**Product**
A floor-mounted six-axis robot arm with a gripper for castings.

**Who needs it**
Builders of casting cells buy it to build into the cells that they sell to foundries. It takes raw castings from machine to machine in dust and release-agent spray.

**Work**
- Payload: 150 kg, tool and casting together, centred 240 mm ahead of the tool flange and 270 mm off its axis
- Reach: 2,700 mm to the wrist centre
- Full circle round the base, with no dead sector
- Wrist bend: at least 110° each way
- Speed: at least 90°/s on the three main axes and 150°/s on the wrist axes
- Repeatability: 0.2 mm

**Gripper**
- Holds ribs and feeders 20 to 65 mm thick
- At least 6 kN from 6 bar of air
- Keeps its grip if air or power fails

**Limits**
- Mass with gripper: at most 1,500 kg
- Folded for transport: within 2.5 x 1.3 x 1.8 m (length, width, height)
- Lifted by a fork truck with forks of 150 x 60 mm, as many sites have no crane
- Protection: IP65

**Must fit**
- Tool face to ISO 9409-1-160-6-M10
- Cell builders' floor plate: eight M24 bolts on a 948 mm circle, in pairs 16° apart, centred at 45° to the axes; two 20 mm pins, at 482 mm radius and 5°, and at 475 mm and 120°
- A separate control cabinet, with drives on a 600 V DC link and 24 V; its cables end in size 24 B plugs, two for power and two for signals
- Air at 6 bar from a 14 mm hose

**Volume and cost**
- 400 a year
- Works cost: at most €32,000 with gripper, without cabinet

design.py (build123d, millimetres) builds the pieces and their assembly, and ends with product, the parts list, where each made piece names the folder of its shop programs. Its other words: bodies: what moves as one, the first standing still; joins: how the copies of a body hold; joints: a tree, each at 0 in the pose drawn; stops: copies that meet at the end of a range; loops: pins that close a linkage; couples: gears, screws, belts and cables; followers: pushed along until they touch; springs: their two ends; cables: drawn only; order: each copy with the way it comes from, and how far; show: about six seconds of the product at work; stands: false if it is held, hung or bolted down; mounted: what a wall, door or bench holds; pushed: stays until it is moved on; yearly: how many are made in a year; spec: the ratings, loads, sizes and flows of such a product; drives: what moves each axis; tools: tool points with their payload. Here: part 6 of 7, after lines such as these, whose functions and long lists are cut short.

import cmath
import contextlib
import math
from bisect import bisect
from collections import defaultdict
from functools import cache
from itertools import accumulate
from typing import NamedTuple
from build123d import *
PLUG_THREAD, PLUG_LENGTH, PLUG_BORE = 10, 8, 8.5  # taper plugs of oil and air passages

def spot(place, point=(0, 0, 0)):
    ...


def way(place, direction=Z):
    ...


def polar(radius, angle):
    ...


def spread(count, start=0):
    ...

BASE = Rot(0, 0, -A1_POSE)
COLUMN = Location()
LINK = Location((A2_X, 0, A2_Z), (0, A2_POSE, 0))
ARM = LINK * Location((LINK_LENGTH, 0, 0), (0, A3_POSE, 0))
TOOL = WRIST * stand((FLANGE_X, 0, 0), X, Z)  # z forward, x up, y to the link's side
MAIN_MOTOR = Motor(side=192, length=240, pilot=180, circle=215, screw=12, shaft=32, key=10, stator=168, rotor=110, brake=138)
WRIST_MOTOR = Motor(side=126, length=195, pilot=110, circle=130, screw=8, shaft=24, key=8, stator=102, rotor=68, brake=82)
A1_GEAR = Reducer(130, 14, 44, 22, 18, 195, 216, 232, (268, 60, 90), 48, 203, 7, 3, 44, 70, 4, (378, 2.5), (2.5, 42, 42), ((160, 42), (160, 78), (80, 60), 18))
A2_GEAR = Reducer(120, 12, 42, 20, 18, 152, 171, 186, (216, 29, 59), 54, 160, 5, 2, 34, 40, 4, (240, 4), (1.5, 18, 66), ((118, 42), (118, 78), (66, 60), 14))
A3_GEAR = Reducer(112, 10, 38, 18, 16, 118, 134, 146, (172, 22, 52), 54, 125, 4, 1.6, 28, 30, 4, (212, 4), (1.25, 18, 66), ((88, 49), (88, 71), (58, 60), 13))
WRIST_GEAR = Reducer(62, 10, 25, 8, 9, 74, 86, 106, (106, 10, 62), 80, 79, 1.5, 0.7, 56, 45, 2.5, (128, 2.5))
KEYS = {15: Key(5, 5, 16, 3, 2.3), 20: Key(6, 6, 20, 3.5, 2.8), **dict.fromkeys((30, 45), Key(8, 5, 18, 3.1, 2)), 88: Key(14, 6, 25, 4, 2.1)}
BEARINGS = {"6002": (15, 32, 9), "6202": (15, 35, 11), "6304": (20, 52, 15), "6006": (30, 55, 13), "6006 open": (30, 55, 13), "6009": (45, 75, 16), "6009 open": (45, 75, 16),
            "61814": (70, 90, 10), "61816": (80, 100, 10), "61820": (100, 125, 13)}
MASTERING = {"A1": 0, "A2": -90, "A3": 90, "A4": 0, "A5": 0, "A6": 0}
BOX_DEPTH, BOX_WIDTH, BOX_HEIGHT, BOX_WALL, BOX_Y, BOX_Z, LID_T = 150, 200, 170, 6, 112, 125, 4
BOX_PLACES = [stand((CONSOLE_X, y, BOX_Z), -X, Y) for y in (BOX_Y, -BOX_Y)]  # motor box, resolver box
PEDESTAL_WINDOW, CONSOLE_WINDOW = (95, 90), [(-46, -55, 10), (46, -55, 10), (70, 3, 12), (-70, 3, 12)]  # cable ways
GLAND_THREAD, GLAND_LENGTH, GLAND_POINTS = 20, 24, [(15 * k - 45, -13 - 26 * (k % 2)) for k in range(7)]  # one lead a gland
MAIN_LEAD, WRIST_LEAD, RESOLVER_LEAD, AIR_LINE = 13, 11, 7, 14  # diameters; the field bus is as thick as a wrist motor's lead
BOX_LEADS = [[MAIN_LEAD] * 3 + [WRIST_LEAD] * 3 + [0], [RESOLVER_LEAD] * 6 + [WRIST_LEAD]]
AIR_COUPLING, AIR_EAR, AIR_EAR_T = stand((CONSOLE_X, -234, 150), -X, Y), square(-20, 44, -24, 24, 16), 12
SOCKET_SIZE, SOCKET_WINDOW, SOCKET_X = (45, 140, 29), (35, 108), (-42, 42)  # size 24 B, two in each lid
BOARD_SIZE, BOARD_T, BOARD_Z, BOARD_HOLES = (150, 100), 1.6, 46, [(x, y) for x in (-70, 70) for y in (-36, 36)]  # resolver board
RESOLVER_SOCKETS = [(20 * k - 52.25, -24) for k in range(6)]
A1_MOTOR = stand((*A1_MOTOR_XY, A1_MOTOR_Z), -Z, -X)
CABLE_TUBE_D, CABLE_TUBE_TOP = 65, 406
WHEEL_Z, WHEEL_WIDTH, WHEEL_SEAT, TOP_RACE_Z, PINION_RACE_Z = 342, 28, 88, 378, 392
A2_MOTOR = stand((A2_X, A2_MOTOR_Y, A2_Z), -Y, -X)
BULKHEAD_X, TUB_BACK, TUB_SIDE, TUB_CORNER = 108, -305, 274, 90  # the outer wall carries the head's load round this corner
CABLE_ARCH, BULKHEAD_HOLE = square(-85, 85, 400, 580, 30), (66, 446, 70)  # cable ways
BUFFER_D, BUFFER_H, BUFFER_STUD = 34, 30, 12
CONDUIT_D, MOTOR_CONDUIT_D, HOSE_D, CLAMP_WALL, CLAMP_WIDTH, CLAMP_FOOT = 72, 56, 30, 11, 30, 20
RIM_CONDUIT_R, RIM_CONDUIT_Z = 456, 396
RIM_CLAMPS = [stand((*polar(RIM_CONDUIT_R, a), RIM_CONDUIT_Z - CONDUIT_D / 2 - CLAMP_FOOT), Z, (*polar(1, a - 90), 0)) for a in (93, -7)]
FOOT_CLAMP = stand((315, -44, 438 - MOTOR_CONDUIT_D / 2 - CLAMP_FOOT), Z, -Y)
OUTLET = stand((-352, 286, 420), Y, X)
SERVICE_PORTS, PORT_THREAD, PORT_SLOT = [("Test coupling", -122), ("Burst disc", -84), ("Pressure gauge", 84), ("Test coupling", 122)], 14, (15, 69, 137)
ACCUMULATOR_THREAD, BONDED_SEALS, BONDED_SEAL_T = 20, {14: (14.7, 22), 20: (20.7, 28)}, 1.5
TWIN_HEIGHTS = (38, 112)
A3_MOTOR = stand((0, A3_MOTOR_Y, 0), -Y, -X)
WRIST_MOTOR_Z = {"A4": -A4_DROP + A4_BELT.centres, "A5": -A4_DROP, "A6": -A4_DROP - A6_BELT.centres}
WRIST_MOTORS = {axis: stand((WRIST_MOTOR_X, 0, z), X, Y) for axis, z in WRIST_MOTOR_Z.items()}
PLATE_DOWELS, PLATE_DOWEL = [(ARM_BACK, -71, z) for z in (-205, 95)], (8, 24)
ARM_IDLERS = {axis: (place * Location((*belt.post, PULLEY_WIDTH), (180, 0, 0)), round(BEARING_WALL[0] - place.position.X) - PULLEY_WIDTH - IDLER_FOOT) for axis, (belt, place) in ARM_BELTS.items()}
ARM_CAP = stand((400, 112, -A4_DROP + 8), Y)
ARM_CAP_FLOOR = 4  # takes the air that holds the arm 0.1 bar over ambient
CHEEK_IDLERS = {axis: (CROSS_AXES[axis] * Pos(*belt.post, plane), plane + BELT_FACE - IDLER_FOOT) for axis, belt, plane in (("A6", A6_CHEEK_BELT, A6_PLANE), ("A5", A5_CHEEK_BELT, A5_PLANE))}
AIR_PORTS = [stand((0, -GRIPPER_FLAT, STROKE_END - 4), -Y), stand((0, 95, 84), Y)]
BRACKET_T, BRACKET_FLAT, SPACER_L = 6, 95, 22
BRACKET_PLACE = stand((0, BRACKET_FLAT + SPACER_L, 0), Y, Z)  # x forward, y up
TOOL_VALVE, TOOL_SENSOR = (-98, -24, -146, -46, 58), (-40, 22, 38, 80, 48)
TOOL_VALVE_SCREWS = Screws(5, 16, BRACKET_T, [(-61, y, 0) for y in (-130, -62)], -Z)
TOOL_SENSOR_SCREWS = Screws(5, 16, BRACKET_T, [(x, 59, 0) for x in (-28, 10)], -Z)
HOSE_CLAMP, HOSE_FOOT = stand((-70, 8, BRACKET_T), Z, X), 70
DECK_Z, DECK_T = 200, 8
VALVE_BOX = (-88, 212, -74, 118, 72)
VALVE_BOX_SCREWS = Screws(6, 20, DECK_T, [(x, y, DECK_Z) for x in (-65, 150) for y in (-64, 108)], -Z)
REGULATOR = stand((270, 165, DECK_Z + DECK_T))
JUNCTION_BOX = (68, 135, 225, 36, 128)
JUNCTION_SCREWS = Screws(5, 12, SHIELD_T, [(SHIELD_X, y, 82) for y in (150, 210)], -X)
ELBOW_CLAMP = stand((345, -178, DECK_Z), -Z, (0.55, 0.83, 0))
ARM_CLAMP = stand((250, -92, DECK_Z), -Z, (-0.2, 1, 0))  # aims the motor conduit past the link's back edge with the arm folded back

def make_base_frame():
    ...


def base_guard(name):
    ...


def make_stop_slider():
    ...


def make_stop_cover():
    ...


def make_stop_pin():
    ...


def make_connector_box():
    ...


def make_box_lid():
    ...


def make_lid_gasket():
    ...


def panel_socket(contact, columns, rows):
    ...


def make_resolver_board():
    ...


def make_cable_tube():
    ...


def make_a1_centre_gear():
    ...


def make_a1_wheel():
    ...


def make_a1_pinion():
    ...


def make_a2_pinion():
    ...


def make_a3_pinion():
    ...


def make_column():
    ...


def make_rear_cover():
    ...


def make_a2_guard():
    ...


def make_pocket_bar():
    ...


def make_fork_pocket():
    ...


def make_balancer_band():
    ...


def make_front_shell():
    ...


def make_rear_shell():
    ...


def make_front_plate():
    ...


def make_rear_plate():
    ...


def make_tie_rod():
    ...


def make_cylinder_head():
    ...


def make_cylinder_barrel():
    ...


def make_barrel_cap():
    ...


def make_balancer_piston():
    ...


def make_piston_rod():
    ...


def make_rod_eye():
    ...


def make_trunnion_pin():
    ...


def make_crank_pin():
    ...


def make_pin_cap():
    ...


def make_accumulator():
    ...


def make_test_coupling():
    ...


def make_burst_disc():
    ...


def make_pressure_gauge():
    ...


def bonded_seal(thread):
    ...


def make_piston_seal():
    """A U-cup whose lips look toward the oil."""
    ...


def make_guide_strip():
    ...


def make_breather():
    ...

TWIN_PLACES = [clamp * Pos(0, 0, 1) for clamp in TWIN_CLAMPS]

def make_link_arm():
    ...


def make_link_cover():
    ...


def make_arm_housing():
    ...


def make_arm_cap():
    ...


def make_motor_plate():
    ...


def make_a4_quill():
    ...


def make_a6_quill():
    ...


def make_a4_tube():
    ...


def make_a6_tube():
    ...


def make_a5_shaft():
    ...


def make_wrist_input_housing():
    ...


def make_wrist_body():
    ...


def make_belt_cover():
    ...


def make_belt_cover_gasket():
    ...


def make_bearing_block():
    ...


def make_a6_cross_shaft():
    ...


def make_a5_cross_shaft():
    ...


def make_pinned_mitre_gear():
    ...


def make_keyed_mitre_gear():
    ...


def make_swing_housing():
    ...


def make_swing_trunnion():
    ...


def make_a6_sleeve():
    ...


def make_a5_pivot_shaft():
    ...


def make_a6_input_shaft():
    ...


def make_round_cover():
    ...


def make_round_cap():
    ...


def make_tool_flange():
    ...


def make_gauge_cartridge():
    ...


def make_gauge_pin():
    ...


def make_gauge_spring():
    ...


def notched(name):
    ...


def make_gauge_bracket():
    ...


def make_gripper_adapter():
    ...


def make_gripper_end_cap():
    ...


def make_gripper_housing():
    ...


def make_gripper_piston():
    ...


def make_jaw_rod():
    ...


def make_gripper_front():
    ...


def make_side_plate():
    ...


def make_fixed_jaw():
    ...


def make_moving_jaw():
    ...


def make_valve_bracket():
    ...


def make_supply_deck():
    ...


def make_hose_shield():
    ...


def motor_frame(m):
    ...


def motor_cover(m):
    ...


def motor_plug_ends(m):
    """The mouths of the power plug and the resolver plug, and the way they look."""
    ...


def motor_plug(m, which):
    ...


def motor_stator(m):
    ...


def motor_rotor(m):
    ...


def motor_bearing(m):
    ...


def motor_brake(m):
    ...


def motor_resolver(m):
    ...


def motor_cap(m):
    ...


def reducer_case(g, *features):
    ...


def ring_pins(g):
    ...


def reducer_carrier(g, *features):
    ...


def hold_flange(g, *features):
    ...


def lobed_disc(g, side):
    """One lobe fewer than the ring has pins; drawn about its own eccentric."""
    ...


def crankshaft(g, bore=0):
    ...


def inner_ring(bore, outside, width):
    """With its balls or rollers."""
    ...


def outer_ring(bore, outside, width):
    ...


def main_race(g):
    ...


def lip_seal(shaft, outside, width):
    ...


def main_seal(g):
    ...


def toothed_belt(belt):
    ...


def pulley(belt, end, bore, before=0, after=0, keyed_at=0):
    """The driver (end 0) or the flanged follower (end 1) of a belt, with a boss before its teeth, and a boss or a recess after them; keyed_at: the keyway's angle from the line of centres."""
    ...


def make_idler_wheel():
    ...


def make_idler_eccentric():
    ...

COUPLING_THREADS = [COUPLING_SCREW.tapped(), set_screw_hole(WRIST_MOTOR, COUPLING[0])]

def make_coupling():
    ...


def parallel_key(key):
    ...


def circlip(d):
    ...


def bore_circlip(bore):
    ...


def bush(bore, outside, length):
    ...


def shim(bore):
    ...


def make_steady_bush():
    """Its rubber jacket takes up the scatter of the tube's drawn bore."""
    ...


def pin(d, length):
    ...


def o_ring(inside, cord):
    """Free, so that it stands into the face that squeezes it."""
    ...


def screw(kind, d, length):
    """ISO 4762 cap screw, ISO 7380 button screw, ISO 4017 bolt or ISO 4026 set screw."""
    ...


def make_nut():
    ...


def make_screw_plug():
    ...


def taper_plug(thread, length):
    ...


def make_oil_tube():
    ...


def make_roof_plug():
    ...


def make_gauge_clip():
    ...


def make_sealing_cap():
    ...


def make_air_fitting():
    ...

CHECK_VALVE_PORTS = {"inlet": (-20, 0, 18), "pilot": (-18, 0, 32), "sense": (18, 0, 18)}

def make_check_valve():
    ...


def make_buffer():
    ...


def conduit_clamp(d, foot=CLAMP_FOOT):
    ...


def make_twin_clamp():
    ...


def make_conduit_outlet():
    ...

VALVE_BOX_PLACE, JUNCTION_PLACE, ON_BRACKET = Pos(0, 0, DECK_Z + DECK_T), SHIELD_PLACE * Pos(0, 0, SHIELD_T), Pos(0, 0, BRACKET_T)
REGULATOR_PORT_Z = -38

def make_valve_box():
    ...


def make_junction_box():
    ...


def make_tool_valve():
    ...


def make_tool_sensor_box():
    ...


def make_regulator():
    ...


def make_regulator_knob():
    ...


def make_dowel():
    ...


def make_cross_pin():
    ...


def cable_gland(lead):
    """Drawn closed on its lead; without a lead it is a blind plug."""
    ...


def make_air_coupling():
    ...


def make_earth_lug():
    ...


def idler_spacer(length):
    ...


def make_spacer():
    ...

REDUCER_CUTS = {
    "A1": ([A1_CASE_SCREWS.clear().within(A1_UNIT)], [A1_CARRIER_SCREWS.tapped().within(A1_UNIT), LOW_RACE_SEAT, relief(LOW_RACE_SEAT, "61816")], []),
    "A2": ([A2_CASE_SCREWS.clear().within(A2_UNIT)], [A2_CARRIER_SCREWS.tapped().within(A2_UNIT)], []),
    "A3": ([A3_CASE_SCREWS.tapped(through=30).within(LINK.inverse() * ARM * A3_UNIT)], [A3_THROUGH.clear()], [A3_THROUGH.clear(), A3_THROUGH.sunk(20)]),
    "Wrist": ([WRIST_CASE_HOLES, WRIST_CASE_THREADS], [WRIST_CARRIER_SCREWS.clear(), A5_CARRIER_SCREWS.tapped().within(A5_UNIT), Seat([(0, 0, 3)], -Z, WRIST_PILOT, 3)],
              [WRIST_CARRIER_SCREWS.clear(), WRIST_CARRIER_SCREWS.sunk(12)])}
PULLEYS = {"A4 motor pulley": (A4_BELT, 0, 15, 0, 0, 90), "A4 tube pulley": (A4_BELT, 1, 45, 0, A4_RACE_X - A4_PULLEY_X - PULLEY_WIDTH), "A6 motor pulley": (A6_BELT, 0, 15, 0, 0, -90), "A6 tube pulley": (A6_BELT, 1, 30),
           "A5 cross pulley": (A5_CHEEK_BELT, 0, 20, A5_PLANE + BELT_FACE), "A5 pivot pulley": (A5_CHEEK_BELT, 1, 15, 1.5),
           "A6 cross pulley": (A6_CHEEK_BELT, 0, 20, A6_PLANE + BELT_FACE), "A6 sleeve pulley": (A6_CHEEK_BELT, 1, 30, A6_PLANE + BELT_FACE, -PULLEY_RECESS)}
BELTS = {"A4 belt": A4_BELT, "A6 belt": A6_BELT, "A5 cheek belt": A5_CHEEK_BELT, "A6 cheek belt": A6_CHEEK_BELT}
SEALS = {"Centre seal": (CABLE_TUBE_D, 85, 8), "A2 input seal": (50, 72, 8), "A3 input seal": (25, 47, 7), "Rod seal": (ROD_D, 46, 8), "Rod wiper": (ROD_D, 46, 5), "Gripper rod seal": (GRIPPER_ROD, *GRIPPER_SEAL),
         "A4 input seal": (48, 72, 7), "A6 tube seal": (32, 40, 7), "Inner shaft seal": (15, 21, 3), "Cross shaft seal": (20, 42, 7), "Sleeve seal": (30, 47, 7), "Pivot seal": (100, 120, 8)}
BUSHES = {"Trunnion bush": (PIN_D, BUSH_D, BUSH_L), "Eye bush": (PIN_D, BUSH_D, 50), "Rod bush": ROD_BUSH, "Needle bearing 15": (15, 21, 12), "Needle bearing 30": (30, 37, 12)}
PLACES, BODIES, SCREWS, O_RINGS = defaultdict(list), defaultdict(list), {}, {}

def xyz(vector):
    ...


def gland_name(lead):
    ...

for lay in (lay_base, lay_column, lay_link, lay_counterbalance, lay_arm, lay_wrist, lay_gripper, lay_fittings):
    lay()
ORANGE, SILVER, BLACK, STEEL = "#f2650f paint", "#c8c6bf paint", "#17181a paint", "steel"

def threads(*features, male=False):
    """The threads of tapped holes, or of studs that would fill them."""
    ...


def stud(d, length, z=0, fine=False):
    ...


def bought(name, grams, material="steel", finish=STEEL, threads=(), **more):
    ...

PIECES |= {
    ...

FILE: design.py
    "Check valve": bought("pilot-operated check valve M10 for 8 mm tube, 10 bar, with 4 mm pilot and sensing ports", 70, "brass", "nickel", stud(10, 9)),
    "Steady bush": bought("guide bush 15 x 20.5 x 15, bronze in a rubber jacket", 9, "rubber NBR", "black rubber"),
    "Coupling": bought("metal bellows coupling 24 keyed to 15, with a slit clamping hub, 30 Nm", 210, threads=threads(*COUPLING_THREADS)),
    "Accumulator": bought("diaphragm accumulator 1 l, 330 bar, nitrogen at 107 bar, port M20 x 1.5", 3300, finish=BLACK, threads=stud(ACCUMULATOR_THREAD, 14, fine=True)),
    "Test coupling": bought("hydraulic test and filling coupling M14 x 1.5 with check valve and cap, 630 bar", 70, finish="zinc steel", threads=stud(PORT_THREAD, 12, fine=True)),
    "Burst disc": bought("burst disc plug M14 x 1.5, opens at 250 bar", 45, finish="zinc steel", threads=stud(PORT_THREAD, 12, fine=True)),
    "Pressure gauge": bought("pressure gauge 50 mm, 0 to 250 bar, glycerine filled, back entry M14 x 1.5", 170, finish="stainless steel", threads=stud(PORT_THREAD, 12, fine=True)),
    **{f"Bonded seal M{d}": bought(f"bonded seal M{d}, {bore} x {outside} x {BONDED_SEAL_T}, nitrile, 400 bar", d / 8, finish="zinc steel") for d, (bore, outside) in BONDED_SEALS.items()},
    "Piston seal": bought("hydraulic piston seal 63 x 53 x 8, polyurethane u-cup, 400 bar", 7, "rubber", "#1f62c9 plastic"),
    "Guide strip": bought("piston guide strip 63 x 60 x 5.5, PTFE and bronze, split", 5, "PTFE", "#6b5233 plastic", flexible=True),
    "Breather": bought("sintered bronze breather M10", 12, "brass", "brass", stud(PLUG_THREAD, 8)),
    "Buffer": bought("polyurethane stop buffer 34 x 30 with M8 stud", 45, "TPU", "black plastic", stud(8, BUFFER_STUD)),
    "Screw plug": bought("screw plug M10 with an elastomer seal in its collar, 400 bar", 16, finish="zinc steel", threads=stud(10, 7)),
    "Air fitting": bought("push-in fitting M10 for 8 mm tube", 18, "brass", "nickel", stud(10, 9)),
    **{gland_name(d): bought(f"brass cable gland M20 x 1.5, IP68, with O-ring and strain relief, closed on {d} mm" if d else "brass blind plug M20 x 1.5 with O-ring", 32 if d else 18, "brass", "nickel",
                             stud(GLAND_THREAD, BOX_WALL, fine=True)) for leads in BOX_LEADS for d in leads},
    "Air coupling": bought("bulkhead quick coupling M20 x 1.5 for 14 mm air hose, 16 bar", 110, "brass", "nickel", stud(GLAND_THREAD, AIR_EAR_T, fine=True)),
    "Earth lug": bought("ring terminal M8 for 10 mm2, tinned", 6, "copper", "nickel"),
    "Taper plug": bought("socket taper plug M10, coated with sealant", 4, finish="zinc steel", threads=stud(PLUG_THREAD, PLUG_LENGTH)),
    "Roof plug": bought("push-in hole plug for a 45 mm hole, NBR", 9, "rubber NBR", ORANGE),
    "Oil tube": bought("oil filling tube 14 x 208 with union, screw cap and taper thread M10, coated with sealant", 230, finish="zinc steel", threads=stud(PLUG_THREAD, PLUG_LENGTH)),
    "Sealing cap": bought("sealing cap 32 x 7, NBR on steel", 8, "rubber NBR", "black rubber"),
    "Spacer": bought(f"spacer sleeve 9 x 18 x {SPACER_L}", 11, "aluminium", "aluminium"),
    "Motor socket": bought("heavy-duty panel socket, size 24 B, IP65, 9 contacts 1000 V 70 A and 6 of 16 A, with flange gasket and locking levers", 520, "aluminium", "grey paint"),
    "Cabinet socket": bought("heavy-duty panel socket, size 24 B, IP65, 24 contacts 500 V 16 A, with flange gasket and locking levers", 400, "aluminium", "grey paint"),
    "Conduit outlet": bought("flange outlet for corrugated conduit 70", 190, "PA6", "black plastic"),
    "Conduit clamp": bought("system holder for corrugated conduit 70", 120, "PA6", "black plastic"),
    "Motor conduit clamp": bought("system holder for corrugated conduit 52", 90, "PA6", "black plastic"),
    "Hose clamp": bought("system holder for corrugated conduit 29, on a post", 80, "PA6", "black plastic"),
    "Twin clamp": bought("twin holder for corrugated conduits 52 and 70", 190, "PA6", "black plastic"),
    "Valve box": bought("fieldbus valve terminal 24 V 2 A in an IP65 box, 300 x 192 x 72", 4800, "aluminium", "#d9dcd8 paint", threads(VALVE_BOX_SCREWS.tapped().within(VALVE_BOX_PLACE))),
    "Junction box": bought("terminal box IP65, 90 x 92 x 68, with a 24 V pressure switch on its air tube", 420, "PC", "#dcd2b4 plastic", threads(JUNCTION_SCREWS.tapped().within(JUNCTION_PLACE))),
    "Tool valve": bought("bistable 5/2 solenoid valve 24 V 3 W, 10 bar, in an IP65 housing", 900, "aluminium", "aluminium", threads(TOOL_VALVE_SCREWS.tapped().within(ON_BRACKET))),
    "Tool sensor box": bought("pressure switch 24 V, 10 bar, with M12 distributor", 250, "aluminium", "grey paint", threads(TOOL_SENSOR_SCREWS.tapped().within(ON_BRACKET))),
    "Regulator": bought("panel pressure regulator 10 bar in, 0.05 to 0.5 bar out, with gauge, M24 neck", 380, "aluminium", "aluminium", stud(24, DECK_T)),
    "Regulator knob": bought("push-on knob 30 x 38 for a 10 mm stem", 28, "POM", "#1f62c9 plastic"),
}


# ---------------------------------------------------------------- cables and hoses
def leg(body, frame, *points):
    """Points on one body; six numbers give a point and the way that the cable runs there."""
    return [(body, spot(frame, p[:3]), way(frame, p[3:]) if len(p) > 3 else None) for p in points]


def cable(d, finish, *legs):
    points = [p for part in legs for p in part]
    chords = [(b[1] - a[1]).normalized() for a, b in zip(points, points[1:])]
    return {"d": d, "finish": finish, "through": [[body, xyz(at), xyz((ahead or before + after).normalized())] for (body, at, ahead), before, after in zip(points, chords[:1] + chords, chords + chords[-1:])]}


def through_clamp(body, place, height, sense=1):
    return leg(body, place, (0, 0, height, sense, 0, 0))


def into_plug(axis, which):
    body, place, m = {"A1": ("column", A1_MOTOR, MAIN_MOTOR), "A2": ("column", A2_MOTOR, MAIN_MOTOR), "A3": ("arm", ARM * A3_MOTOR, MAIN_MOTOR)}.get(axis) or ("arm", ARM * WRIST_MOTORS[axis], WRIST_MOTOR)
    end, along = motor_plug_ends(m)[which]
    return leg(body, place, (*end, *-along))


def across_base(slot):
    """Through the pedestal's window and up the cable tube; slot: the lead's place in the tube."""
    x, y = slot
    return leg("base", BASE, (-275, 1.4 * y, PEDESTAL_WINDOW[0] - 1.4 * x), (-110, 1.3 * y, 72 - 1.2 * x), (x, y, 155, 0, 0, 1)) + leg("column", COLUMN, (*xyz(spot(BASE, slot))[:2], CABLE_TUBE_TOP, 0, 0, 1))


def up_the_base(box, gland, slot, *start):
    """From inside a connector box through its own gland; start lies in the box's coordinates."""
    place, (u, v) = BOX_PLACES[box], GLAND_POINTS[gland]
    mouth = spot(place, (u, v, 0))
    return (leg("base", BASE * place, *start, (u, v, BOX_WALL + 3, 0, 0, -1), (u, v, -GLAND_LENGTH - 4, 0, 0, -1))
            + leg("base", BASE, (-365, 0.6 * mouth.Y, 0.6 * mouth.Z + 42 - slot[0] / 2)) + across_base(slot))


def through_bulkhead(slot):
    x, y = slot
    return leg("column", COLUMN, (44 - 0.5 * y, 36 + 0.8 * y, BULKHEAD_HOLE[1] - 2 - 0.8 * x), (BULKHEAD_X + 7, BULKHEAD_HOLE[0] + y, BULKHEAD_HOLE[1] - x, 1, 0.2, 0))


def motor_lead(axis, which):
    """A motor's power lead (0) or resolver lead (1), as far as its plug or the thin conduit."""
    k, (x, y) = int(axis[1]) - 1, LEAD_SLOTS[axis, which]
    start = (*RESOLVER_SOCKETS[k], BOARD_Z - 6, 0, 0, -1) if which else (SOCKET_X[k > 2], 30 * (k % 3) - 30, SOCKET_BACK, 0, 0, -1)
    if axis in LEAD_ROUTES:
        rest = (through_bulkhead((x, y)) if axis == "A2" else []) + leg("column", COLUMN, *LEAD_ROUTES[axis][which]) + into_plug(axis, which)
    else:
        rest = through_bulkhead((x, y)) + leg("column", COLUMN, (235, 112 + y, 446 - x), (300 + 0.6 * y, 76 + 0.6 * y, 440 - 0.8 * x), (315 + 0.8 * y, 5, 438 - 0.8 * x, 0, -1, 0))
    return cable(BOX_LEADS[which][k], (POWER, SIGNAL)[which], up_the_base(which, k, (x, y), start), rest)


def along_link(height):
    middle = [(x, TWIN_PLACES[0].position.Y - height + rise, z, 1, 0.06, 0.07) for x, rise, z in ((500, 16, -40), (780, 38, -20))]
    return through_clamp("link", LINK * TWIN_PLACES[0], height) + leg("link", LINK, *middle) + through_clamp("link", LINK * TWIN_PLACES[1], height)


RUBBER, POWER, SIGNAL, AIR, BUS, EARTH = "black rubber", "#1c1c1c plastic", "#3c4a3f plastic", "#2f8fd6 plastic", "#b9bcbc plastic", "#9cc02a plastic"
SOCKET_BACK = BOX_DEPTH + LID_T - 18
# Where each lead lies in the cable tube.
LEAD_SLOTS = dict(zip([("A1", 0), ("A1", 1), ("A2", 0), ("A2", 1), ("A3", 0), ("A3", 1), ("A4", 0), ("A4", 1), ("A5", 1), ("A6", 1), "bus"], (polar(21, -a) for a in spread(11, -150))))
LEAD_SLOTS |= dict(zip([("A5", 0), "air", ("A6", 0)], (polar(7.5, a) for a in spread(3, 95))))
LEAD_ROUTES = {"A1": ([(-48, 28, 490), (-150, 50, 540), (-215, 170, 625), (-175, 252, 665)], [(-30, 26, 510), (-150, 52, 570), (-195, 170, 680), (-155, 248, 712)]),
               "A2": ([(215, 150, 500), (238, 235, 600)], [(240, 150, 490), (256, 250, 600)])}
THICK, THIN = CLAMP_FOOT + CONDUIT_D / 2, CLAMP_FOOT + MOTOR_CONDUIT_D / 2
ARM_FORK = (-130, 112, 122)  # where the harness branches
BRACKET_FRAME = TOOL * BRACKET_PLACE

# Supply rails, all from the control cabinet, which fuses them, and whose stop button and contactors cut the drives and drop the brakes:
#   600 V DC link through one servo inverter an axis, 22 A and 64 A peak for each of A1 to A3, 8 A and 32 A peak for each of A4 to A6, and 24 V 8 A for the six brakes:
#     two motor sockets, and from them one lead to each motor's power plug, 4 x 4 mm2 or 4 x 1.5 mm2 with a pair for the brake; A3 to A6 by the thin conduit.
#   24 V 0.5 A for the resolver board in the second box, which excites the six resolvers and reads them and the PT1000 in each winding:
#     data socket, board, and from it one lead of four pairs to each motor's resolver plug.
#   24 V 2 A with the field bus, and air at 6 bar, for the valve box; from it, by the tool hose, the gripper's valve and pressure switch:
#     supply socket and air coupling, their two lines, thick conduit. The regulator takes air from the valve box for the arm's overpressure.
#   Protective earth: from the two sockets of each box to one screw in the base, and by a core of each motor's lead to its frame.
# The tool hose has slack for the gripper's work, not for the full turns of A4 and A6, which the controller limits while it is fitted
CABLES = [
    # leads of the six motors, field bus and air in the base and column
    *(motor_lead(axis, which) for axis in MASTERING for which in (0, 1)),
    cable(WRIST_LEAD, BUS, up_the_base(1, 6, LEAD_SLOTS["bus"], (SOCKET_X[1], -20, SOCKET_BACK, 0, 0, -1), (52, -62, 70), (56, -60, 36), (50, -30, 24)),
          leg("column", COLUMN, (-40, 26, 452), (-150, 50, 432), (-290, 130, 415), (-338, 235, 420), (-340, 300, 420, 0, 1, 0))),
    cable(AIR_LINE, AIR, leg("base", BASE * AIR_COUPLING, (0, 0, -AIR_EAR_T - 18, 0, 0, -1)), leg("base", BASE, (-392, -196, 142), (-335, -70, 108)), across_base(LEAD_SLOTS["air"]),
          leg("column", COLUMN, (-30, 26, 466), (-150, 50, 452), (-305, 125, 432), (-358, 235, 420), (-360, 300, 420, 0, 1, 0))),
    cable(8, BUS, leg("base", BASE * BOX_PLACES[1], (SOCKET_X[0], 0, SOCKET_BACK, 0, 0, -1), (0, 0, BOARD_Z + 14, 0, 0, -1))),
    *(cable(6, EARTH, leg("base", BASE * place, (x, 46, SOCKET_BACK, 0, 0, -1), (36 + x / 4, 62, 80), (56, 62, 36), (26, 62, BOX_WALL + 4, -1, 0, 0))) for place in BOX_PLACES for x in SOCKET_X),
    # the two corrugated conduits
    cable(MOTOR_CONDUIT_D, RUBBER, leg("column", FOOT_CLAMP, (-58, 0, THIN, 1, 0, 0)), through_clamp("column", FOOT_CLAMP, THIN),
          leg("column", COLUMN, (315, -215, 440), (295, -355, 565), (268, -340, 775)), along_link(TWIN_HEIGHTS[0]),
          leg("link", LINK, (1170, -305, -10)), leg("arm", COLUMN, (-700, -365, 1430), (-612, -300, 1490), (-512, -205, 1476)), through_clamp("arm", ARM * ARM_CLAMP, THIN), leg("arm", ARM * ARM_CLAMP, (22, 0, THIN, 1, 0, 0))),
    cable(CONDUIT_D, RUBBER, leg("column", OUTLET, (0, 0, 8, 0, 0, 1)), leg("column", COLUMN, (-315, 400, 412), (-190, 452, 398)), through_clamp("column", RIM_CLAMPS[0], THICK),
          leg("column", COLUMN, *((*polar(RIM_CONDUIT_R + out, a), RIM_CONDUIT_Z - out / 4) for a, out in ((62, 0), (36, 12), (14, 22)))), through_clamp("column", RIM_CLAMPS[1], THICK),
          leg("column", COLUMN, (455, -240, 398), (405, -405, 450), (305, -462, 600), (265, -425, 770)), along_link(TWIN_HEIGHTS[1]),
          leg("link", LINK, (1160, -385, -20)), leg("arm", COLUMN, (-660, -482, 1440), (-550, -462, 1508), (-462, -300, 1478)),
          through_clamp("arm", ARM * ELBOW_CLAMP, THICK), leg("arm", ARM * ELBOW_CLAMP, (22, 0, THICK, 1, 0, 0))),
    # the leads of the arm's four motors, in one sleeve as far as the fork
    cable(30, POWER, leg("arm", ARM * ARM_CLAMP, (22, 0, THIN, 1, 0, 0)), leg("arm", ARM, (228, 5, 156), (150, 92, 142), (0, 112, 124), (*ARM_FORK, -1, 0, 0))),
    *(cable(d, finish, leg("arm", ARM, (*ARM_FORK, -1, 0, 0), (-185 - 6 * k, 170 + 25 * k, 50), (-190, 228 + 40 * k, -85), (-150, 242 + 42 * k, -130)), into_plug("A3", k)) for k, (d, finish) in enumerate(((MAIN_LEAD, POWER), (RESOLVER_LEAD, SIGNAL)))),
    *(cable(d, finish, leg("arm", ARM, (*ARM_FORK, -1, 0, 0), *([(-172, 104 + 11 * k, 70), (-174, 104 + 11 * k, z + 62 + 20 * k)] if z < 0 else []), (-212, 98, z + (8 if z < 0 else 0) + 36 * k - 18)), into_plug(axis, k))
      for axis, z in WRIST_MOTOR_Z.items() for k, (d, finish) in enumerate(((WRIST_LEAD, POWER), (RESOLVER_LEAD, SIGNAL)))),
    # air and field bus from the thick conduit to the valve box, and on to the tool
    *(cable(d, finish, leg("arm", ARM * ELBOW_CLAMP, (22, 0, THICK - 10 * k, 1, 0, 0)),
            leg("arm", ARM, (350, -20, 140 + 18 * k), (280, 88, 158 + 18 * k), (140, 140, 140 + 20 * k), (-80, 140, 142 + 18 * k), (-250 + 50 * k, 135, 160), (-335 + 80 * k, 112 - 20 * k, 205), (-255 + 55 * k, y, 246),
                (VALVE_BOX[0] - 20, y, DECK_Z + DECK_T + 34, 1, 0, 0))) for k, (d, finish, y) in enumerate(((AIR_LINE, AIR, 95), (WRIST_LEAD, BUS, 60)))),
    *(cable(8, finish, leg("arm", ARM, (VALVE_BOX[1] + 20, y, DECK_Z + DECK_T + 30, 1, 0, 0), (330, y - 12, 236), (385, y / 2 - 50, 190), (352, -118, 128), (335, -128, 70, 0, 0, -1))) for finish, y in (("#c9b77a plastic", -10), (AIR, 30))),
    cable(7, BUS, leg("arm", ARM, (VALVE_BOX[1] + 20, 100, DECK_Z + DECK_T + 30, 1, 0, 0), (300, 110, 240), (345, 190, 205), (310, 272, 115)), leg("arm", ARM * JUNCTION_PLACE, (JUNCTION_BOX[2] + 20, 88, 26, -1, 0, 0))),
    # air for the arm's overpressure: valve box, regulator, pressure switch, arm cap
    cable(6, AIR, leg("arm", ARM, (VALVE_BOX[1] + 20, 70, DECK_Z + DECK_T + 30, 1, 0, 0), (318, 72, 236), (350, 84, 204), (326, 98, 174), (285, 110, 170)), leg("arm", ARM * REGULATOR, (0, -26, REGULATOR_PORT_Z, 0, 1, 0))),
    cable(6, AIR, leg("arm", ARM * REGULATOR, (0, 26, REGULATOR_PORT_Z, 0, 1, 0)), leg("arm", ARM * JUNCTION_PLACE, (215, JUNCTION_BOX[4], 27, 0, -1, 0))),
    cable(8, BUS, leg("arm", ARM * JUNCTION_PLACE, (180, JUNCTION_BOX[3] - 20, 24, 0, -1, 0)), leg("arm", ARM, (292, 182, -52), (362, 186, -66)), leg("arm", ARM * ARM_CAP, (0, 0, ARM_CAP_FLOOR + 22, 0, 0, -1))),
    cable(HOSE_D, RUBBER, leg("arm", ARM, (335, -128, 70, 0.2, -0.1, -1), (395, -136, -6), (540, -140, -50), (700, -136, -91), (820, -108, -150)), leg("wrist", ARM, (900, -98, -196), (1006, -118, -172)),
          leg("flange", ARM, (1110, -190, -140), (1190, -205, -66)), through_clamp("flange", BRACKET_FRAME * HOSE_CLAMP, HOSE_FOOT + HOSE_D / 2), leg("flange", BRACKET_FRAME * HOSE_CLAMP, (22, 0, HOSE_FOOT + HOSE_D / 2, 1, 0, 0))),
    *(cable(7, finish, leg("flange", BRACKET_FRAME, (-48, 8, 91, 1, 0, 0), (15, y / 6, 84), (x + 38, y * 0.75, 48), (x, y, z, -1, 0, 0)))
      for finish, x, y, z in (("#c9b77a plastic", -4, -70, 32), (AIR, -4, -120, 32), ("#c9b77a plastic", 42, 59, 28))),
    # Air from the gripper's valve to both sides of its piston. The check valve shuts the clamping air in when air or power fails, and opens only on the pilot from the
    # opening line; the pressure switch reads the shut-in side, and the controller stops under 5 bar.
    cable(8, BUS, leg("flange", BRACKET_FRAME, (TOOL_VALVE[1], -90, 50, 1, 0, 0), (45, -82, 40), (82, -52, 6)), leg("flange", TOOL * AIR_PORTS[1], (*CHECK_VALVE_PORTS["inlet"], 1, 0, 0))),
    cable(4, AIR, leg("flange", BRACKET_FRAME, (TOOL_VALVE[1], -100, 32, 1, 0, 0), (60, -92, 26), (86, -50, 18)), leg("flange", TOOL * AIR_PORTS[1], (*CHECK_VALVE_PORTS["pilot"], 1, 0, 0))),
    cable(4, AIR, leg("flange", TOOL * AIR_PORTS[1], (*CHECK_VALVE_PORTS["sense"], 1, 0, 0)), leg("flange", BRACKET_FRAME, (82, 50, 14), (58, 72, 40), (TOOL_SENSOR[1], 72, 44, -1, 0, 0))),
    cable(8, BUS, leg("flange", BRACKET_FRAME, (TOOL_VALVE[1], -100, 16, 1, 0, 0)), leg("flange", TOOL, (-116, 70, 50), (-120, -40, 75), (-74, -128, 130), (-22, -148, 186)), leg("flange", TOOL * AIR_PORTS[0], (0, 0, 22, 0, 0, -1))),
]


def copies(name, piece):
    return [place * piece for place in PLACES[name]]


if __name__ == "__main__":
    assembly = Compound(children=[
        *copies("Base frame", make_base_frame()),  # Base frame
        *copies("Cable tube", make_cable_tube()),  # Cable tube
        *copies("Taper plug", taper_plug(PLUG_THREAD, PLUG_LENGTH)),  # Taper plug
        *copies("Air coupling", make_air_coupling()),  # Air coupling
        *copies("Stop slider", make_stop_slider()),  # Stop slider
        *copies("Buffer", make_buffer()),  # Buffer
        *copies("Stop cover", make_stop_cover()),  # Stop cover
        *copies("Connector box", make_connector_box()),  # Connector box
        *copies("Cable gland 13", cable_gland(MAIN_LEAD)),  # Cable gland 13
        *copies("Cable gland 11", cable_gland(WRIST_LEAD)),  # Cable gland 11
        *copies("Gland plug", cable_gland(0)),  # Gland plug
        *copies("Earth lug", make_earth_lug()),  # Earth lug
        *copies("Lid gasket", make_lid_gasket()),  # Lid gasket
        *copies("Box lid", make_box_lid()),  # Box lid
        *copies("Motor socket", panel_socket(4, 2, 6)),  # Motor socket
        *copies("Cable gland 7", cable_gland(RESOLVER_LEAD)),  # Cable gland 7
        *copies("Resolver board", make_resolver_board()),  # Resolver board
        *copies("Cabinet socket", panel_socket(2.5, 2, 12)),  # Cabinet socket
        *copies("A1 reducer ring pins", ring_pins(A1_GEAR)),  # A1 reducer ring pins
        *copies("A1 reducer case", reducer_case(A1_GEAR, *REDUCER_CUTS["A1"][0])),  # A1 reducer case
        *copies("A1 reducer outer race", outer_ring(*main_race(A1_GEAR))),  # A1 reducer outer race
        *copies("A1 reducer seal", main_seal(A1_GEAR)),  # A1 reducer seal
        *copies("A1 reducer carrier", reducer_carrier(A1_GEAR, *REDUCER_CUTS["A1"][1])),  # A1 reducer carrier
        *copies("A1 reducer hold flange", hold_flange(A1_GEAR, *REDUCER_CUTS["A1"][2])),  # A1 reducer hold flange
        *copies("A1 reducer inner race", inner_ring(*main_race(A1_GEAR))),  # A1 reducer inner race
        *copies("A1 reducer crankshaft", crankshaft(A1_GEAR)),  # A1 reducer crankshaft
        *copies("A1 reducer rear disc", lobed_disc(A1_GEAR, -1)),  # A1 reducer rear disc
        *copies("A1 reducer front disc", lobed_disc(A1_GEAR, 1)),  # A1 reducer front disc
        *copies("O-ring 378x2.5", o_ring(378, 2.5)),  # O-ring 378x2.5
        *copies("O-ring 458x4", o_ring(458, 4)),  # O-ring 458x4
        *copies("Notch post", notched("Notch post")),  # Notch post
        *copies("Bearing 61816 inner ring", inner_ring(*BEARINGS["61816"])),  # Bearing 61816 inner ring
        *copies("Bearing 61816 outer ring", outer_ring(*BEARINGS["61816"])),  # Bearing 61816 outer ring
        *copies("A1 centre gear", make_a1_centre_gear()),  # A1 centre gear
        *copies("Parallel key 14x6", parallel_key(KEYS[WHEEL_SEAT])),  # Parallel key 14x6
        *copies("A1 wheel", make_a1_wheel()),  # A1 wheel
        *copies("Column", make_column()),  # Column
        *copies("Centre seal", lip_seal(*SEALS["Centre seal"])),  # Centre seal

        *copies("Bearing 61814 inner ring", inner_ring(*BEARINGS["61814"])),  # Bearing 61814 inner ring
        *copies("Bearing 61814 outer ring", outer_ring(*BEARINGS["61814"])),  # Bearing 61814 outer ring
        *copies("Stop pin", make_stop_pin()),  # Stop pin
        *copies("Roof plug", make_roof_plug()),  # Roof plug
        *copies("Left base guard", base_guard("Left base guard")),  # Left base guard
        *copies("Right base guard", base_guard("Right base guard")),  # Right base guard
        *copies("Motor conduit clamp", conduit_clamp(MOTOR_CONDUIT_D)),  # Motor conduit clamp
        *copies("Main motor frame", motor_frame(MAIN_MOTOR)),  # Main motor frame
        *copies("Main motor cover", motor_cover(MAIN_MOTOR)),  # Main motor cover
        *copies("Main motor power plug", motor_plug(MAIN_MOTOR, 0)),  # Main motor power plug
        *copies("Main motor resolver plug", motor_plug(MAIN_MOTOR, 1)),  # Main motor resolver plug
        *copies("Main motor brake", motor_brake(MAIN_MOTOR)),  # Main motor brake
        *copies("Main motor resolver", motor_resolver(MAIN_MOTOR)),  # Main motor resolver
        *copies("Main motor cap", motor_cap(MAIN_MOTOR)),  # Main motor cap
        *copies("Main motor bearing", motor_bearing(MAIN_MOTOR)),  # Main motor bearing
        *copies("Main motor stator", motor_stator(MAIN_MOTOR)),  # Main motor stator
        *copies("Main motor rotor", motor_rotor(MAIN_MOTOR)),  # Main motor rotor
        *copies("O-ring 180x2.5", o_ring(180, 2.5)),  # O-ring 180x2.5
        *copies("A1 pinion", make_a1_pinion()),  # A1 pinion
        *copies("Trunnion bush", bush(*BUSHES["Trunnion bush"])),  # Trunnion bush
        *copies("A2 input seal", lip_seal(*SEALS["A2 input seal"])),  # A2 input seal
        *copies("Screw plug", make_screw_plug()),  # Screw plug
        *copies("Gauge cartridge", make_gauge_cartridge()),  # Gauge cartridge
        *copies("Gauge spring", make_gauge_spring()),  # Gauge spring
        *copies("Gauge pin", make_gauge_pin()),  # Gauge pin
        *copies("Gauge clip", make_gauge_clip()),  # Gauge clip
        *copies("Link arm", make_link_arm()),  # Link arm
        *copies("Gauge notch", notched("Gauge notch")),  # Gauge notch
        *copies("Notch rod", notched("Notch rod")),  # Notch rod
        *copies("A2 reducer ring pins", ring_pins(A2_GEAR)),  # A2 reducer ring pins
        *copies("A2 reducer case", reducer_case(A2_GEAR, *REDUCER_CUTS["A2"][0])),  # A2 reducer case
        *copies("A2 reducer outer race", outer_ring(*main_race(A2_GEAR))),  # A2 reducer outer race
        *copies("A2 reducer seal", main_seal(A2_GEAR)),  # A2 reducer seal
        *copies("A2 reducer carrier", reducer_carrier(A2_GEAR, *REDUCER_CUTS["A2"][1])),  # A2 reducer carrier
        *copies("A2 reducer hold flange", hold_flange(A2_GEAR, *REDUCER_CUTS["A2"][2])),  # A2 reducer hold flange
        *copies("A2 reducer inner race", inner_ring(*main_race(A2_GEAR))),  # A2 reducer inner race
        *copies("A2 reducer crankshaft", crankshaft(A2_GEAR)),  # A2 reducer crankshaft
        *copies("A2 reducer rear disc", lobed_disc(A2_GEAR, -1)),  # A2 reducer rear disc
        *copies("A2 reducer front disc", lobed_disc(A2_GEAR, 1)),  # A2 reducer front disc
        *copies("O-ring 240x4", o_ring(240, 4)),  # O-ring 240x4
        *copies("O-ring 366x4", o_ring(366, 4)),  # O-ring 366x4
        *copies("A2 pinion", make_a2_pinion()),  # A2 pinion
        *copies("Oil tube", make_oil_tube()),  # Oil tube
        *copies("A2 guard", make_a2_guard()),  # A2 guard
        *copies("Cylinder head", make_cylinder_head()),  # Cylinder head
        *copies("Rod seal", lip_seal(*SEALS["Rod seal"])),  # Rod seal
        *copies("Rod bush", bush(*BUSHES["Rod bush"])),  # Rod bush
        *copies("Rod wiper", lip_seal(*SEALS["Rod wiper"])),  # Rod wiper
        *copies("Cylinder barrel", make_cylinder_barrel()),  # Cylinder barrel
        *copies("O-ring 65x2.5", o_ring(65, 2.5)),  # O-ring 65x2.5
        *copies("Bonded seal M20", bonded_seal(20)),  # Bonded seal M20
        *copies("Accumulator", make_accumulator()),  # Accumulator
        *copies("Front plate", make_front_plate()),  # Front plate
        *copies("Bonded seal M14", bonded_seal(14)),  # Bonded seal M14
        *copies("Test coupling", make_test_coupling()),  # Test coupling
        *copies("Burst disc", make_burst_disc()),  # Burst disc
        *copies("Pressure gauge", make_pressure_gauge()),  # Pressure gauge
        *copies("Piston rod", make_piston_rod()),  # Piston rod
        *copies("O-ring 24x2.5", o_ring(24, 2.5)),  # O-ring 24x2.5
        *copies("Balancer piston", make_balancer_piston()),  # Balancer piston
        *copies("Piston seal", make_piston_seal()),  # Piston seal
        *copies("Guide strip", make_guide_strip()),  # Guide strip
        *copies("Barrel cap", make_barrel_cap()),  # Barrel cap
        *copies("Breather", make_breather()),  # Breather
        *copies("Rod eye", make_rod_eye()),  # Rod eye
        *copies("Eye bush", bush(*BUSHES["Eye bush"])),  # Eye bush
        *copies("Front shell", make_front_shell()),  # Front shell
        *copies("Balancer band", make_balancer_band()),  # Balancer band
        *copies("Rear shell", make_rear_shell()),  # Rear shell
        *copies("Rear plate", make_rear_plate()),  # Rear plate
        *copies("Tie rod", make_tie_rod()),  # Tie rod
        *copies("Nut", make_nut()),  # Nut
        *copies("Trunnion pin", make_trunnion_pin()),  # Trunnion pin
        *copies("Pin cap", make_pin_cap()),  # Pin cap
        *copies("Crank pin", make_crank_pin()),  # Crank pin
        *copies("Arm housing", make_arm_housing()),  # Arm housing
        *copies("A3 input seal", lip_seal(*SEALS["A3 input seal"])),  # A3 input seal
        *copies("A3 reducer ring pins", ring_pins(A3_GEAR)),  # A3 reducer ring pins
        *copies("A3 reducer case", reducer_case(A3_GEAR, *REDUCER_CUTS["A3"][0])),  # A3 reducer case
        *copies("A3 reducer outer race", outer_ring(*main_race(A3_GEAR))),  # A3 reducer outer race
        *copies("A3 reducer seal", main_seal(A3_GEAR)),  # A3 reducer seal
        *copies("A3 reducer carrier", reducer_carrier(A3_GEAR, *REDUCER_CUTS["A3"][1])),  # A3 reducer carrier
        *copies("A3 reducer hold flange", hold_flange(A3_GEAR, *REDUCER_CUTS["A3"][2])),  # A3 reducer hold flange
        *copies("A3 reducer inner race", inner_ring(*main_race(A3_GEAR))),  # A3 reducer inner race
        *copies("A3 reducer crankshaft", crankshaft(A3_GEAR)),  # A3 reducer crankshaft
        *copies("A3 reducer rear disc", lobed_disc(A3_GEAR, -1)),  # A3 reducer rear disc
        *copies("A3 reducer front disc", lobed_disc(A3_GEAR, 1)),  # A3 reducer front disc
        *copies("O-ring 212x4", o_ring(212, 4)),  # O-ring 212x4
        *copies("O-ring 286x4", o_ring(286, 4)),  # O-ring 286x4
        *copies("A3 pinion", make_a3_pinion()),  # A3 pinion
        *copies("Arm cap", make_arm_cap()),  # Arm cap
        *copies("Air fitting", make_air_fitting()),  # Air fitting
        *copies("Wrist input housing", make_wrist_input_housing()),  # Wrist input housing
        *copies("A4 input seal", lip_seal(*SEALS["A4 input seal"])),  # A4 input seal
        *copies("O-ring 200x2.5", o_ring(200, 2.5)),  # O-ring 200x2.5
        *copies("Bearing 6009 inner ring", inner_ring(*BEARINGS["6009"])),  # Bearing 6009 inner ring
        *copies("Bearing 6009 outer ring", outer_ring(*BEARINGS["6009"])),  # Bearing 6009 outer ring
        *copies("Bearing 6202 inner ring", inner_ring(*BEARINGS["6202"])),  # Bearing 6202 inner ring
        *copies("Bearing 6202 outer ring", outer_ring(*BEARINGS["6202"])),  # Bearing 6202 outer ring
        *copies("A4 tube", make_a4_tube()),  # A4 tube
        *copies("Needle bearing 30", bush(*BUSHES["Needle bearing 30"])),  # Needle bearing 30
        *copies("A6 tube seal", lip_seal(*SEALS["A6 tube seal"])),  # A6 tube seal
        *copies("Parallel key 8x5", parallel_key(KEYS[30])),  # Parallel key 8x5
        *copies("Wrist reducer ring pins", ring_pins(WRIST_GEAR)),  # Wrist reducer ring pins
        *copies("Wrist reducer case", reducer_case(WRIST_GEAR, *REDUCER_CUTS["Wrist"][0])),  # Wrist reducer case
        *copies("Wrist reducer outer race", outer_ring(*main_race(WRIST_GEAR))),  # Wrist reducer outer race
        *copies("Wrist reducer seal", main_seal(WRIST_GEAR)),  # Wrist reducer seal
        *copies("Wrist reducer carrier", reducer_carrier(WRIST_GEAR, *REDUCER_CUTS["Wrist"][1])),  # Wrist reducer carrier
        *copies("Wrist reducer hold flange", hold_flange(WRIST_GEAR, *REDUCER_CUTS["Wrist"][2])),  # Wrist reducer hold flange
        *copies("Wrist reducer inner race", inner_ring(*main_race(WRIST_GEAR))),  # Wrist reducer inner race
        *copies("Wrist reducer hollow crank", crankshaft(WRIST_GEAR, 45)),  # Wrist reducer hollow crank
        *copies("Wrist reducer rear disc", lobed_disc(WRIST_GEAR, -1)),  # Wrist reducer rear disc
        *copies("Wrist reducer front disc", lobed_disc(WRIST_GEAR, 1)),  # Wrist reducer front disc
        *copies("O-ring 128x2.5", o_ring(128, 2.5)),  # O-ring 128x2.5
        *copies("O-ring 175x2.5", o_ring(175, 2.5)),  # O-ring 175x2.5
        *copies("A4 tube pulley", pulley(*PULLEYS["A4 tube pulley"])),  # A4 tube pulley
        *copies("Circlip 45", circlip(45)),  # Circlip 45
        *copies("A4 quill", make_a4_quill()),  # A4 quill
        *copies("Parallel key 5x5", parallel_key(KEYS[15])),  # Parallel key 5x5
        *copies("A4 motor pulley", pulley(*PULLEYS["A4 motor pulley"])),  # A4 motor pulley
        *copies("Circlip 15", circlip(15)),  # Circlip 15
        *copies("A4 belt", toothed_belt(BELTS["A4 belt"])),  # A4 belt
        *copies("Idler wheel", make_idler_wheel()),  # Idler wheel
        *copies("Idler eccentric", make_idler_eccentric()),  # Idler eccentric
        *copies("Wrist body", make_wrist_body()),  # Wrist body
        *copies("A6 tube", make_a6_tube()),  # A6 tube
        *copies("Bearing 6006 open inner ring", inner_ring(*BEARINGS["6006 open"])),  # Bearing 6006 open inner ring
        *copies("Bearing 6006 open outer ring", outer_ring(*BEARINGS["6006 open"])),  # Bearing 6006 open outer ring
        *copies("Steady bush", make_steady_bush()),  # Steady bush
        *copies("Needle bearing 15", bush(*BUSHES["Needle bearing 15"])),  # Needle bearing 15
        *copies("Inner shaft seal", lip_seal(*SEALS["Inner shaft seal"])),  # Inner shaft seal
        *copies("Bore circlip 75", bore_circlip(75)),  # Bore circlip 75
        *copies("Bore circlip 55", bore_circlip(55)),  # Bore circlip 55
        *copies("Keyed mitre gear", make_keyed_mitre_gear()),  # Keyed mitre gear
        *copies("Circlip 30", circlip(30)),  # Circlip 30
        *copies("Pinned mitre gear", make_pinned_mitre_gear()),  # Pinned mitre gear
        *copies("A5 shaft", make_a5_shaft()),  # A5 shaft
        *copies("Bearing 6002 inner ring", inner_ring(*BEARINGS["6002"])),  # Bearing 6002 inner ring
        *copies("Bearing 6002 outer ring", outer_ring(*BEARINGS["6002"])),  # Bearing 6002 outer ring
        *copies("Bore circlip 32", bore_circlip(32)),  # Bore circlip 32
        *copies("Sealing cap", make_sealing_cap()),  # Sealing cap
        *copies("Cross pin", make_cross_pin()),  # Cross pin
        *copies("Bearing block", make_bearing_block()),  # Bearing block
        *copies("Cross shaft seal", lip_seal(*SEALS["Cross shaft seal"])),  # Cross shaft seal
        *copies("Bearing 6304 inner ring", inner_ring(*BEARINGS["6304"])),  # Bearing 6304 inner ring
        *copies("Bearing 6304 outer ring", outer_ring(*BEARINGS["6304"])),  # Bearing 6304 outer ring
        *copies("Shim 20", shim(20)),  # Shim 20
        *copies("A6 cross shaft", make_a6_cross_shaft()),  # A6 cross shaft
        *copies("A5 cross shaft", make_a5_cross_shaft()),  # A5 cross shaft
        *copies("Swing housing", make_swing_housing()),  # Swing housing
        *copies("A6 input shaft", make_a6_input_shaft()),  # A6 input shaft
        *copies("Bearing 6009 open inner ring", inner_ring(*BEARINGS["6009 open"])),  # Bearing 6009 open inner ring
        *copies("Bearing 6009 open outer ring", outer_ring(*BEARINGS["6009 open"])),  # Bearing 6009 open outer ring
        *copies("Wrist reducer crank", crankshaft(WRIST_GEAR, 15)),  # Wrist reducer crank
        *copies("Swing trunnion", make_swing_trunnion()),  # Swing trunnion
        *copies("O-ring 96x2.5", o_ring(96, 2.5)),  # O-ring 96x2.5
        *copies("Sleeve seal", lip_seal(*SEALS["Sleeve seal"])),  # Sleeve seal
        *copies("Bearing 6006 inner ring", inner_ring(*BEARINGS["6006"])),  # Bearing 6006 inner ring
        *copies("Bearing 6006 outer ring", outer_ring(*BEARINGS["6006"])),  # Bearing 6006 outer ring
        *copies("Shim 30", shim(30)),  # Shim 30
        *copies("A6 sleeve", make_a6_sleeve()),  # A6 sleeve
        *copies("Pivot seal", lip_seal(*SEALS["Pivot seal"])),  # Pivot seal
        *copies("Bearing 61820 inner ring", inner_ring(*BEARINGS["61820"])),  # Bearing 61820 inner ring
        *copies("Bearing 61820 outer ring", outer_ring(*BEARINGS["61820"])),  # Bearing 61820 outer ring
        *copies("A5 pivot shaft", make_a5_pivot_shaft()),  # A5 pivot shaft
        *copies("Round cover", make_round_cover()),  # Round cover
        *copies("Round cap", make_round_cap()),  # Round cap
        *copies("A6 sleeve pulley", pulley(*PULLEYS["A6 sleeve pulley"])),  # A6 sleeve pulley
        *copies("A6 cheek belt", toothed_belt(BELTS["A6 cheek belt"])),  # A6 cheek belt
        *copies("Parallel key 6x6", parallel_key(KEYS[20])),  # Parallel key 6x6
        *copies("A6 cross pulley", pulley(*PULLEYS["A6 cross pulley"])),  # A6 cross pulley
        *copies("Circlip 20", circlip(20)),  # Circlip 20
        *copies("A5 pivot pulley", pulley(*PULLEYS["A5 pivot pulley"])),  # A5 pivot pulley
        *copies("A5 cheek belt", toothed_belt(BELTS["A5 cheek belt"])),  # A5 cheek belt
        *copies("A5 cross pulley", pulley(*PULLEYS["A5 cross pulley"])),  # A5 cross pulley
        *copies("Idler spacer 27", idler_spacer(CHEEK_IDLERS["A5"][1])),  # Idler spacer 27
        *copies("Belt cover gasket", make_belt_cover_gasket()),  # Belt cover gasket
        *copies("Belt cover", make_belt_cover()),  # Belt cover
        *copies("Tool flange", make_tool_flange()),  # Tool flange
        *copies("A6 tube pulley", pulley(*PULLEYS["A6 tube pulley"])),  # A6 tube pulley
        *copies("A6 quill", make_a6_quill()),  # A6 quill
        *copies("A6 motor pulley", pulley(*PULLEYS["A6 motor pulley"])),  # A6 motor pulley
        *copies("A6 belt", toothed_belt(BELTS["A6 belt"])),  # A6 belt
        *copies("Idler spacer 33", idler_spacer(ARM_IDLERS["A6"][1])),  # Idler spacer 33
        *copies("Coupling", make_coupling()),  # Coupling
        *copies("Plate dowel", pin(*PLATE_DOWEL)),  # Plate dowel
        *copies("Motor plate", make_motor_plate()),  # Motor plate
        *copies("Wrist motor frame", motor_frame(WRIST_MOTOR)),  # Wrist motor frame
        *copies("Wrist motor cover", motor_cover(WRIST_MOTOR)),  # Wrist motor cover
        *copies("Wrist motor power plug", motor_plug(WRIST_MOTOR, 0)),  # Wrist motor power plug
        *copies("Wrist motor resolver plug", motor_plug(WRIST_MOTOR, 1)),  # Wrist motor resolver plug
        *copies("Wrist motor brake", motor_brake(WRIST_MOTOR)),  # Wrist motor brake
        *copies("Wrist motor resolver", motor_resolver(WRIST_MOTOR)),  # Wrist motor resolver
        *copies("Wrist motor cap", motor_cap(WRIST_MOTOR)),  # Wrist motor cap
        *copies("Wrist motor bearing", motor_bearing(WRIST_MOTOR)),  # Wrist motor bearing
        *copies("Wrist motor stator", motor_stator(WRIST_MOTOR)),  # Wrist motor stator
        *copies("Wrist motor rotor", motor_rotor(WRIST_MOTOR)),  # Wrist motor rotor
        *copies("O-ring 110x2.5", o_ring(110, 2.5)),  # O-ring 110x2.5
        *copies("Access plug", taper_plug(GLAND_THREAD, 10)),  # Access plug
        *copies("Dowel", make_dowel()),  # Dowel
        *copies("Gripper adapter", make_gripper_adapter()),  # Gripper adapter
        *copies("Gripper end cap", make_gripper_end_cap()),  # Gripper end cap
        *copies("O-ring 121x2.5", o_ring(121, 2.5)),  # O-ring 121x2.5
        *copies("Gripper housing", make_gripper_housing()),  # Gripper housing
        *copies("Gripper rod seal", lip_seal(*SEALS["Gripper rod seal"])),  # Gripper rod seal
        *copies("Jaw rod", make_jaw_rod()),  # Jaw rod
        *copies("O-ring 20x3", o_ring(20, 3)),  # O-ring 20x3
        *copies("Gripper piston", make_gripper_piston()),  # Gripper piston
        *copies("O-ring 118x4", o_ring(118, 4)),  # O-ring 118x4
        *copies("Fixed jaw", make_fixed_jaw()),  # Fixed jaw
        *copies("Gripper front", make_gripper_front()),  # Gripper front
        *copies("Moving jaw", make_moving_jaw()),  # Moving jaw
        *copies("Check valve", make_check_valve()),  # Check valve
        *copies("Side plate", make_side_plate()),  # Side plate
        *copies("Spacer", make_spacer()),  # Spacer
        *copies("Valve bracket", make_valve_bracket()),  # Valve bracket
        *copies("Tool valve", make_tool_valve()),  # Tool valve
        *copies("Tool sensor box", make_tool_sensor_box()),  # Tool sensor box
        *copies("Hose clamp", conduit_clamp(HOSE_D, HOSE_FOOT)),  # Hose clamp
        *copies("Supply deck", make_supply_deck()),  # Supply deck
        *copies("Valve box", make_valve_box()),  # Valve box
        *copies("Regulator", make_regulator()),  # Regulator
        *copies("Regulator knob", make_regulator_knob()),  # Regulator knob
        *copies("Conduit clamp", conduit_clamp(CONDUIT_D)),  # Conduit clamp
        *copies("Hose shield", make_hose_shield()),  # Hose shield
        *copies("Junction box", make_junction_box()),  # Junction box
        *copies("Twin clamp", make_twin_clamp()),  # Twin clamp
        *copies("Link cover", make_link_cover()),  # Link cover
        *copies("Conduit outlet", make_conduit_outlet()),  # Conduit outlet
        *copies("Rear cover", make_rear_cover()),  # Rear cover
        *copies("Fork pocket", make_fork_pocket()),  # Fork pocket
        *copies("Pocket bar", make_pocket_bar()),  # Pocket bar
        *copies("Gauge bracket", make_gauge_bracket()),  # Gauge bracket
        *copies("Button screw M5x12 with thread lock", screw("Button screw", 5, 12)),  # Button screw M5x12 with thread lock
        *copies("Button screw M6x12 with thread lock", screw("Button screw", 6, 12)),  # Button screw M6x12 with thread lock
        *copies("Button screw M6x16 with thread lock", screw("Button screw", 6, 16)),  # Button screw M6x16 with thread lock
        *copies("Button screw M8x20 with thread lock", screw("Button screw", 8, 20)),  # Button screw M8x20 with thread lock
        *copies("Button screw M10x30 with thread lock", screw("Button screw", 10, 30)),  # Button screw M10x30 with thread lock
        *copies("Cap screw M3x10 with thread lock", screw("Cap screw", 3, 10)),  # Cap screw M3x10 with thread lock
        *copies("Cap screw M4x10 with thread lock", screw("Cap screw", 4, 10)),  # Cap screw M4x10 with thread lock
        *copies("Cap screw M5x12 with thread lock", screw("Cap screw", 5, 12)),  # Cap screw M5x12 with thread lock
        *copies("Cap screw M5x16 with thread lock", screw("Cap screw", 5, 16)),  # Cap screw M5x16 with thread lock
        *copies("Cap screw M6x16 with thread lock", screw("Cap screw", 6, 16)),  # Cap screw M6x16 with thread lock
        *copies("Cap screw M6x20 with thread lock", screw("Cap screw", 6, 20)),  # Cap screw M6x20 with thread lock
        *copies("Cap screw M6x30", screw("Cap screw", 6, 30)),  # Cap screw M6x30
        *copies("Cap screw M6x35", screw("Cap screw", 6, 35)),  # Cap screw M6x35
        *copies("Cap screw M6x55", screw("Cap screw", 6, 55)),  # Cap screw M6x55
        *copies("Cap screw M6x60", screw("Cap screw", 6, 60)),  # Cap screw M6x60
        *copies("Cap screw M6x65", screw("Cap screw", 6, 65)),  # Cap screw M6x65
        *copies("Cap screw M8x16 with thread lock", screw("Cap screw", 8, 16)),  # Cap screw M8x16 with thread lock
        *copies("Cap screw M8x20 with thread lock", screw("Cap screw", 8, 20)),  # Cap screw M8x20 with thread lock
        *copies("Cap screw M8x25 with thread lock", screw("Cap screw", 8, 25)),  # Cap screw M8x25 with thread lock
        *copies("Cap screw M8x30 with thread lock", screw("Cap screw", 8, 30)),  # Cap screw M8x30 with thread lock
        *copies("Cap screw M8x35", screw("Cap screw", 8, 35)),  # Cap screw M8x35
        *copies("Cap screw M8x45", screw("Cap screw", 8, 45)),  # Cap screw M8x45
        *copies("Cap screw M8x65", screw("Cap screw", 8, 65)),  # Cap screw M8x65
        *copies("Cap screw M8x170", screw("Cap screw", 8, 170)),  # Cap screw M8x170
        *copies("Cap screw M10x25 with thread lock", screw("Cap screw", 10, 25)),  # Cap screw M10x25 with thread lock
        *copies("Cap screw M10x35 with thread lock", screw("Cap screw", 10, 35)),  # Cap screw M10x35 with thread lock
        *copies("Cap screw M10x65", screw("Cap screw", 10, 65)),  # Cap screw M10x65
        *copies("Cap screw M12x35 with thread lock", screw("Cap screw", 12, 35)),  # Cap screw M12x35 with thread lock
        *copies("Cap screw M12x40 with thread lock", screw("Cap screw", 12, 40)),  # Cap screw M12x40 with thread lock
        *copies("Cap screw M12x55", screw("Cap screw", 12, 55)),  # Cap screw M12x55
        *copies("Cap screw M12x110", screw("Cap screw", 12, 110)),  # Cap screw M12x110
        *copies("Cap screw M16x55 with thread lock", screw("Cap screw", 16, 55)),  # Cap screw M16x55 with thread lock
        *copies("Cap screw M16x60 with thread lock", screw("Cap screw", 16, 60)),  # Cap screw M16x60 with thread lock
        *copies("Cap screw M16x120", screw("Cap screw", 16, 120)),  # Cap screw M16x120
        *copies("Hexagon bolt M16x55 with thread lock", screw("Hexagon bolt", 16, 55)),  # Hexagon bolt M16x55 with thread lock
        *copies("Set screw M6x6 with thread lock", screw("Set screw", 6, 6)),  # Set screw M6x6 with thread lock
    ])
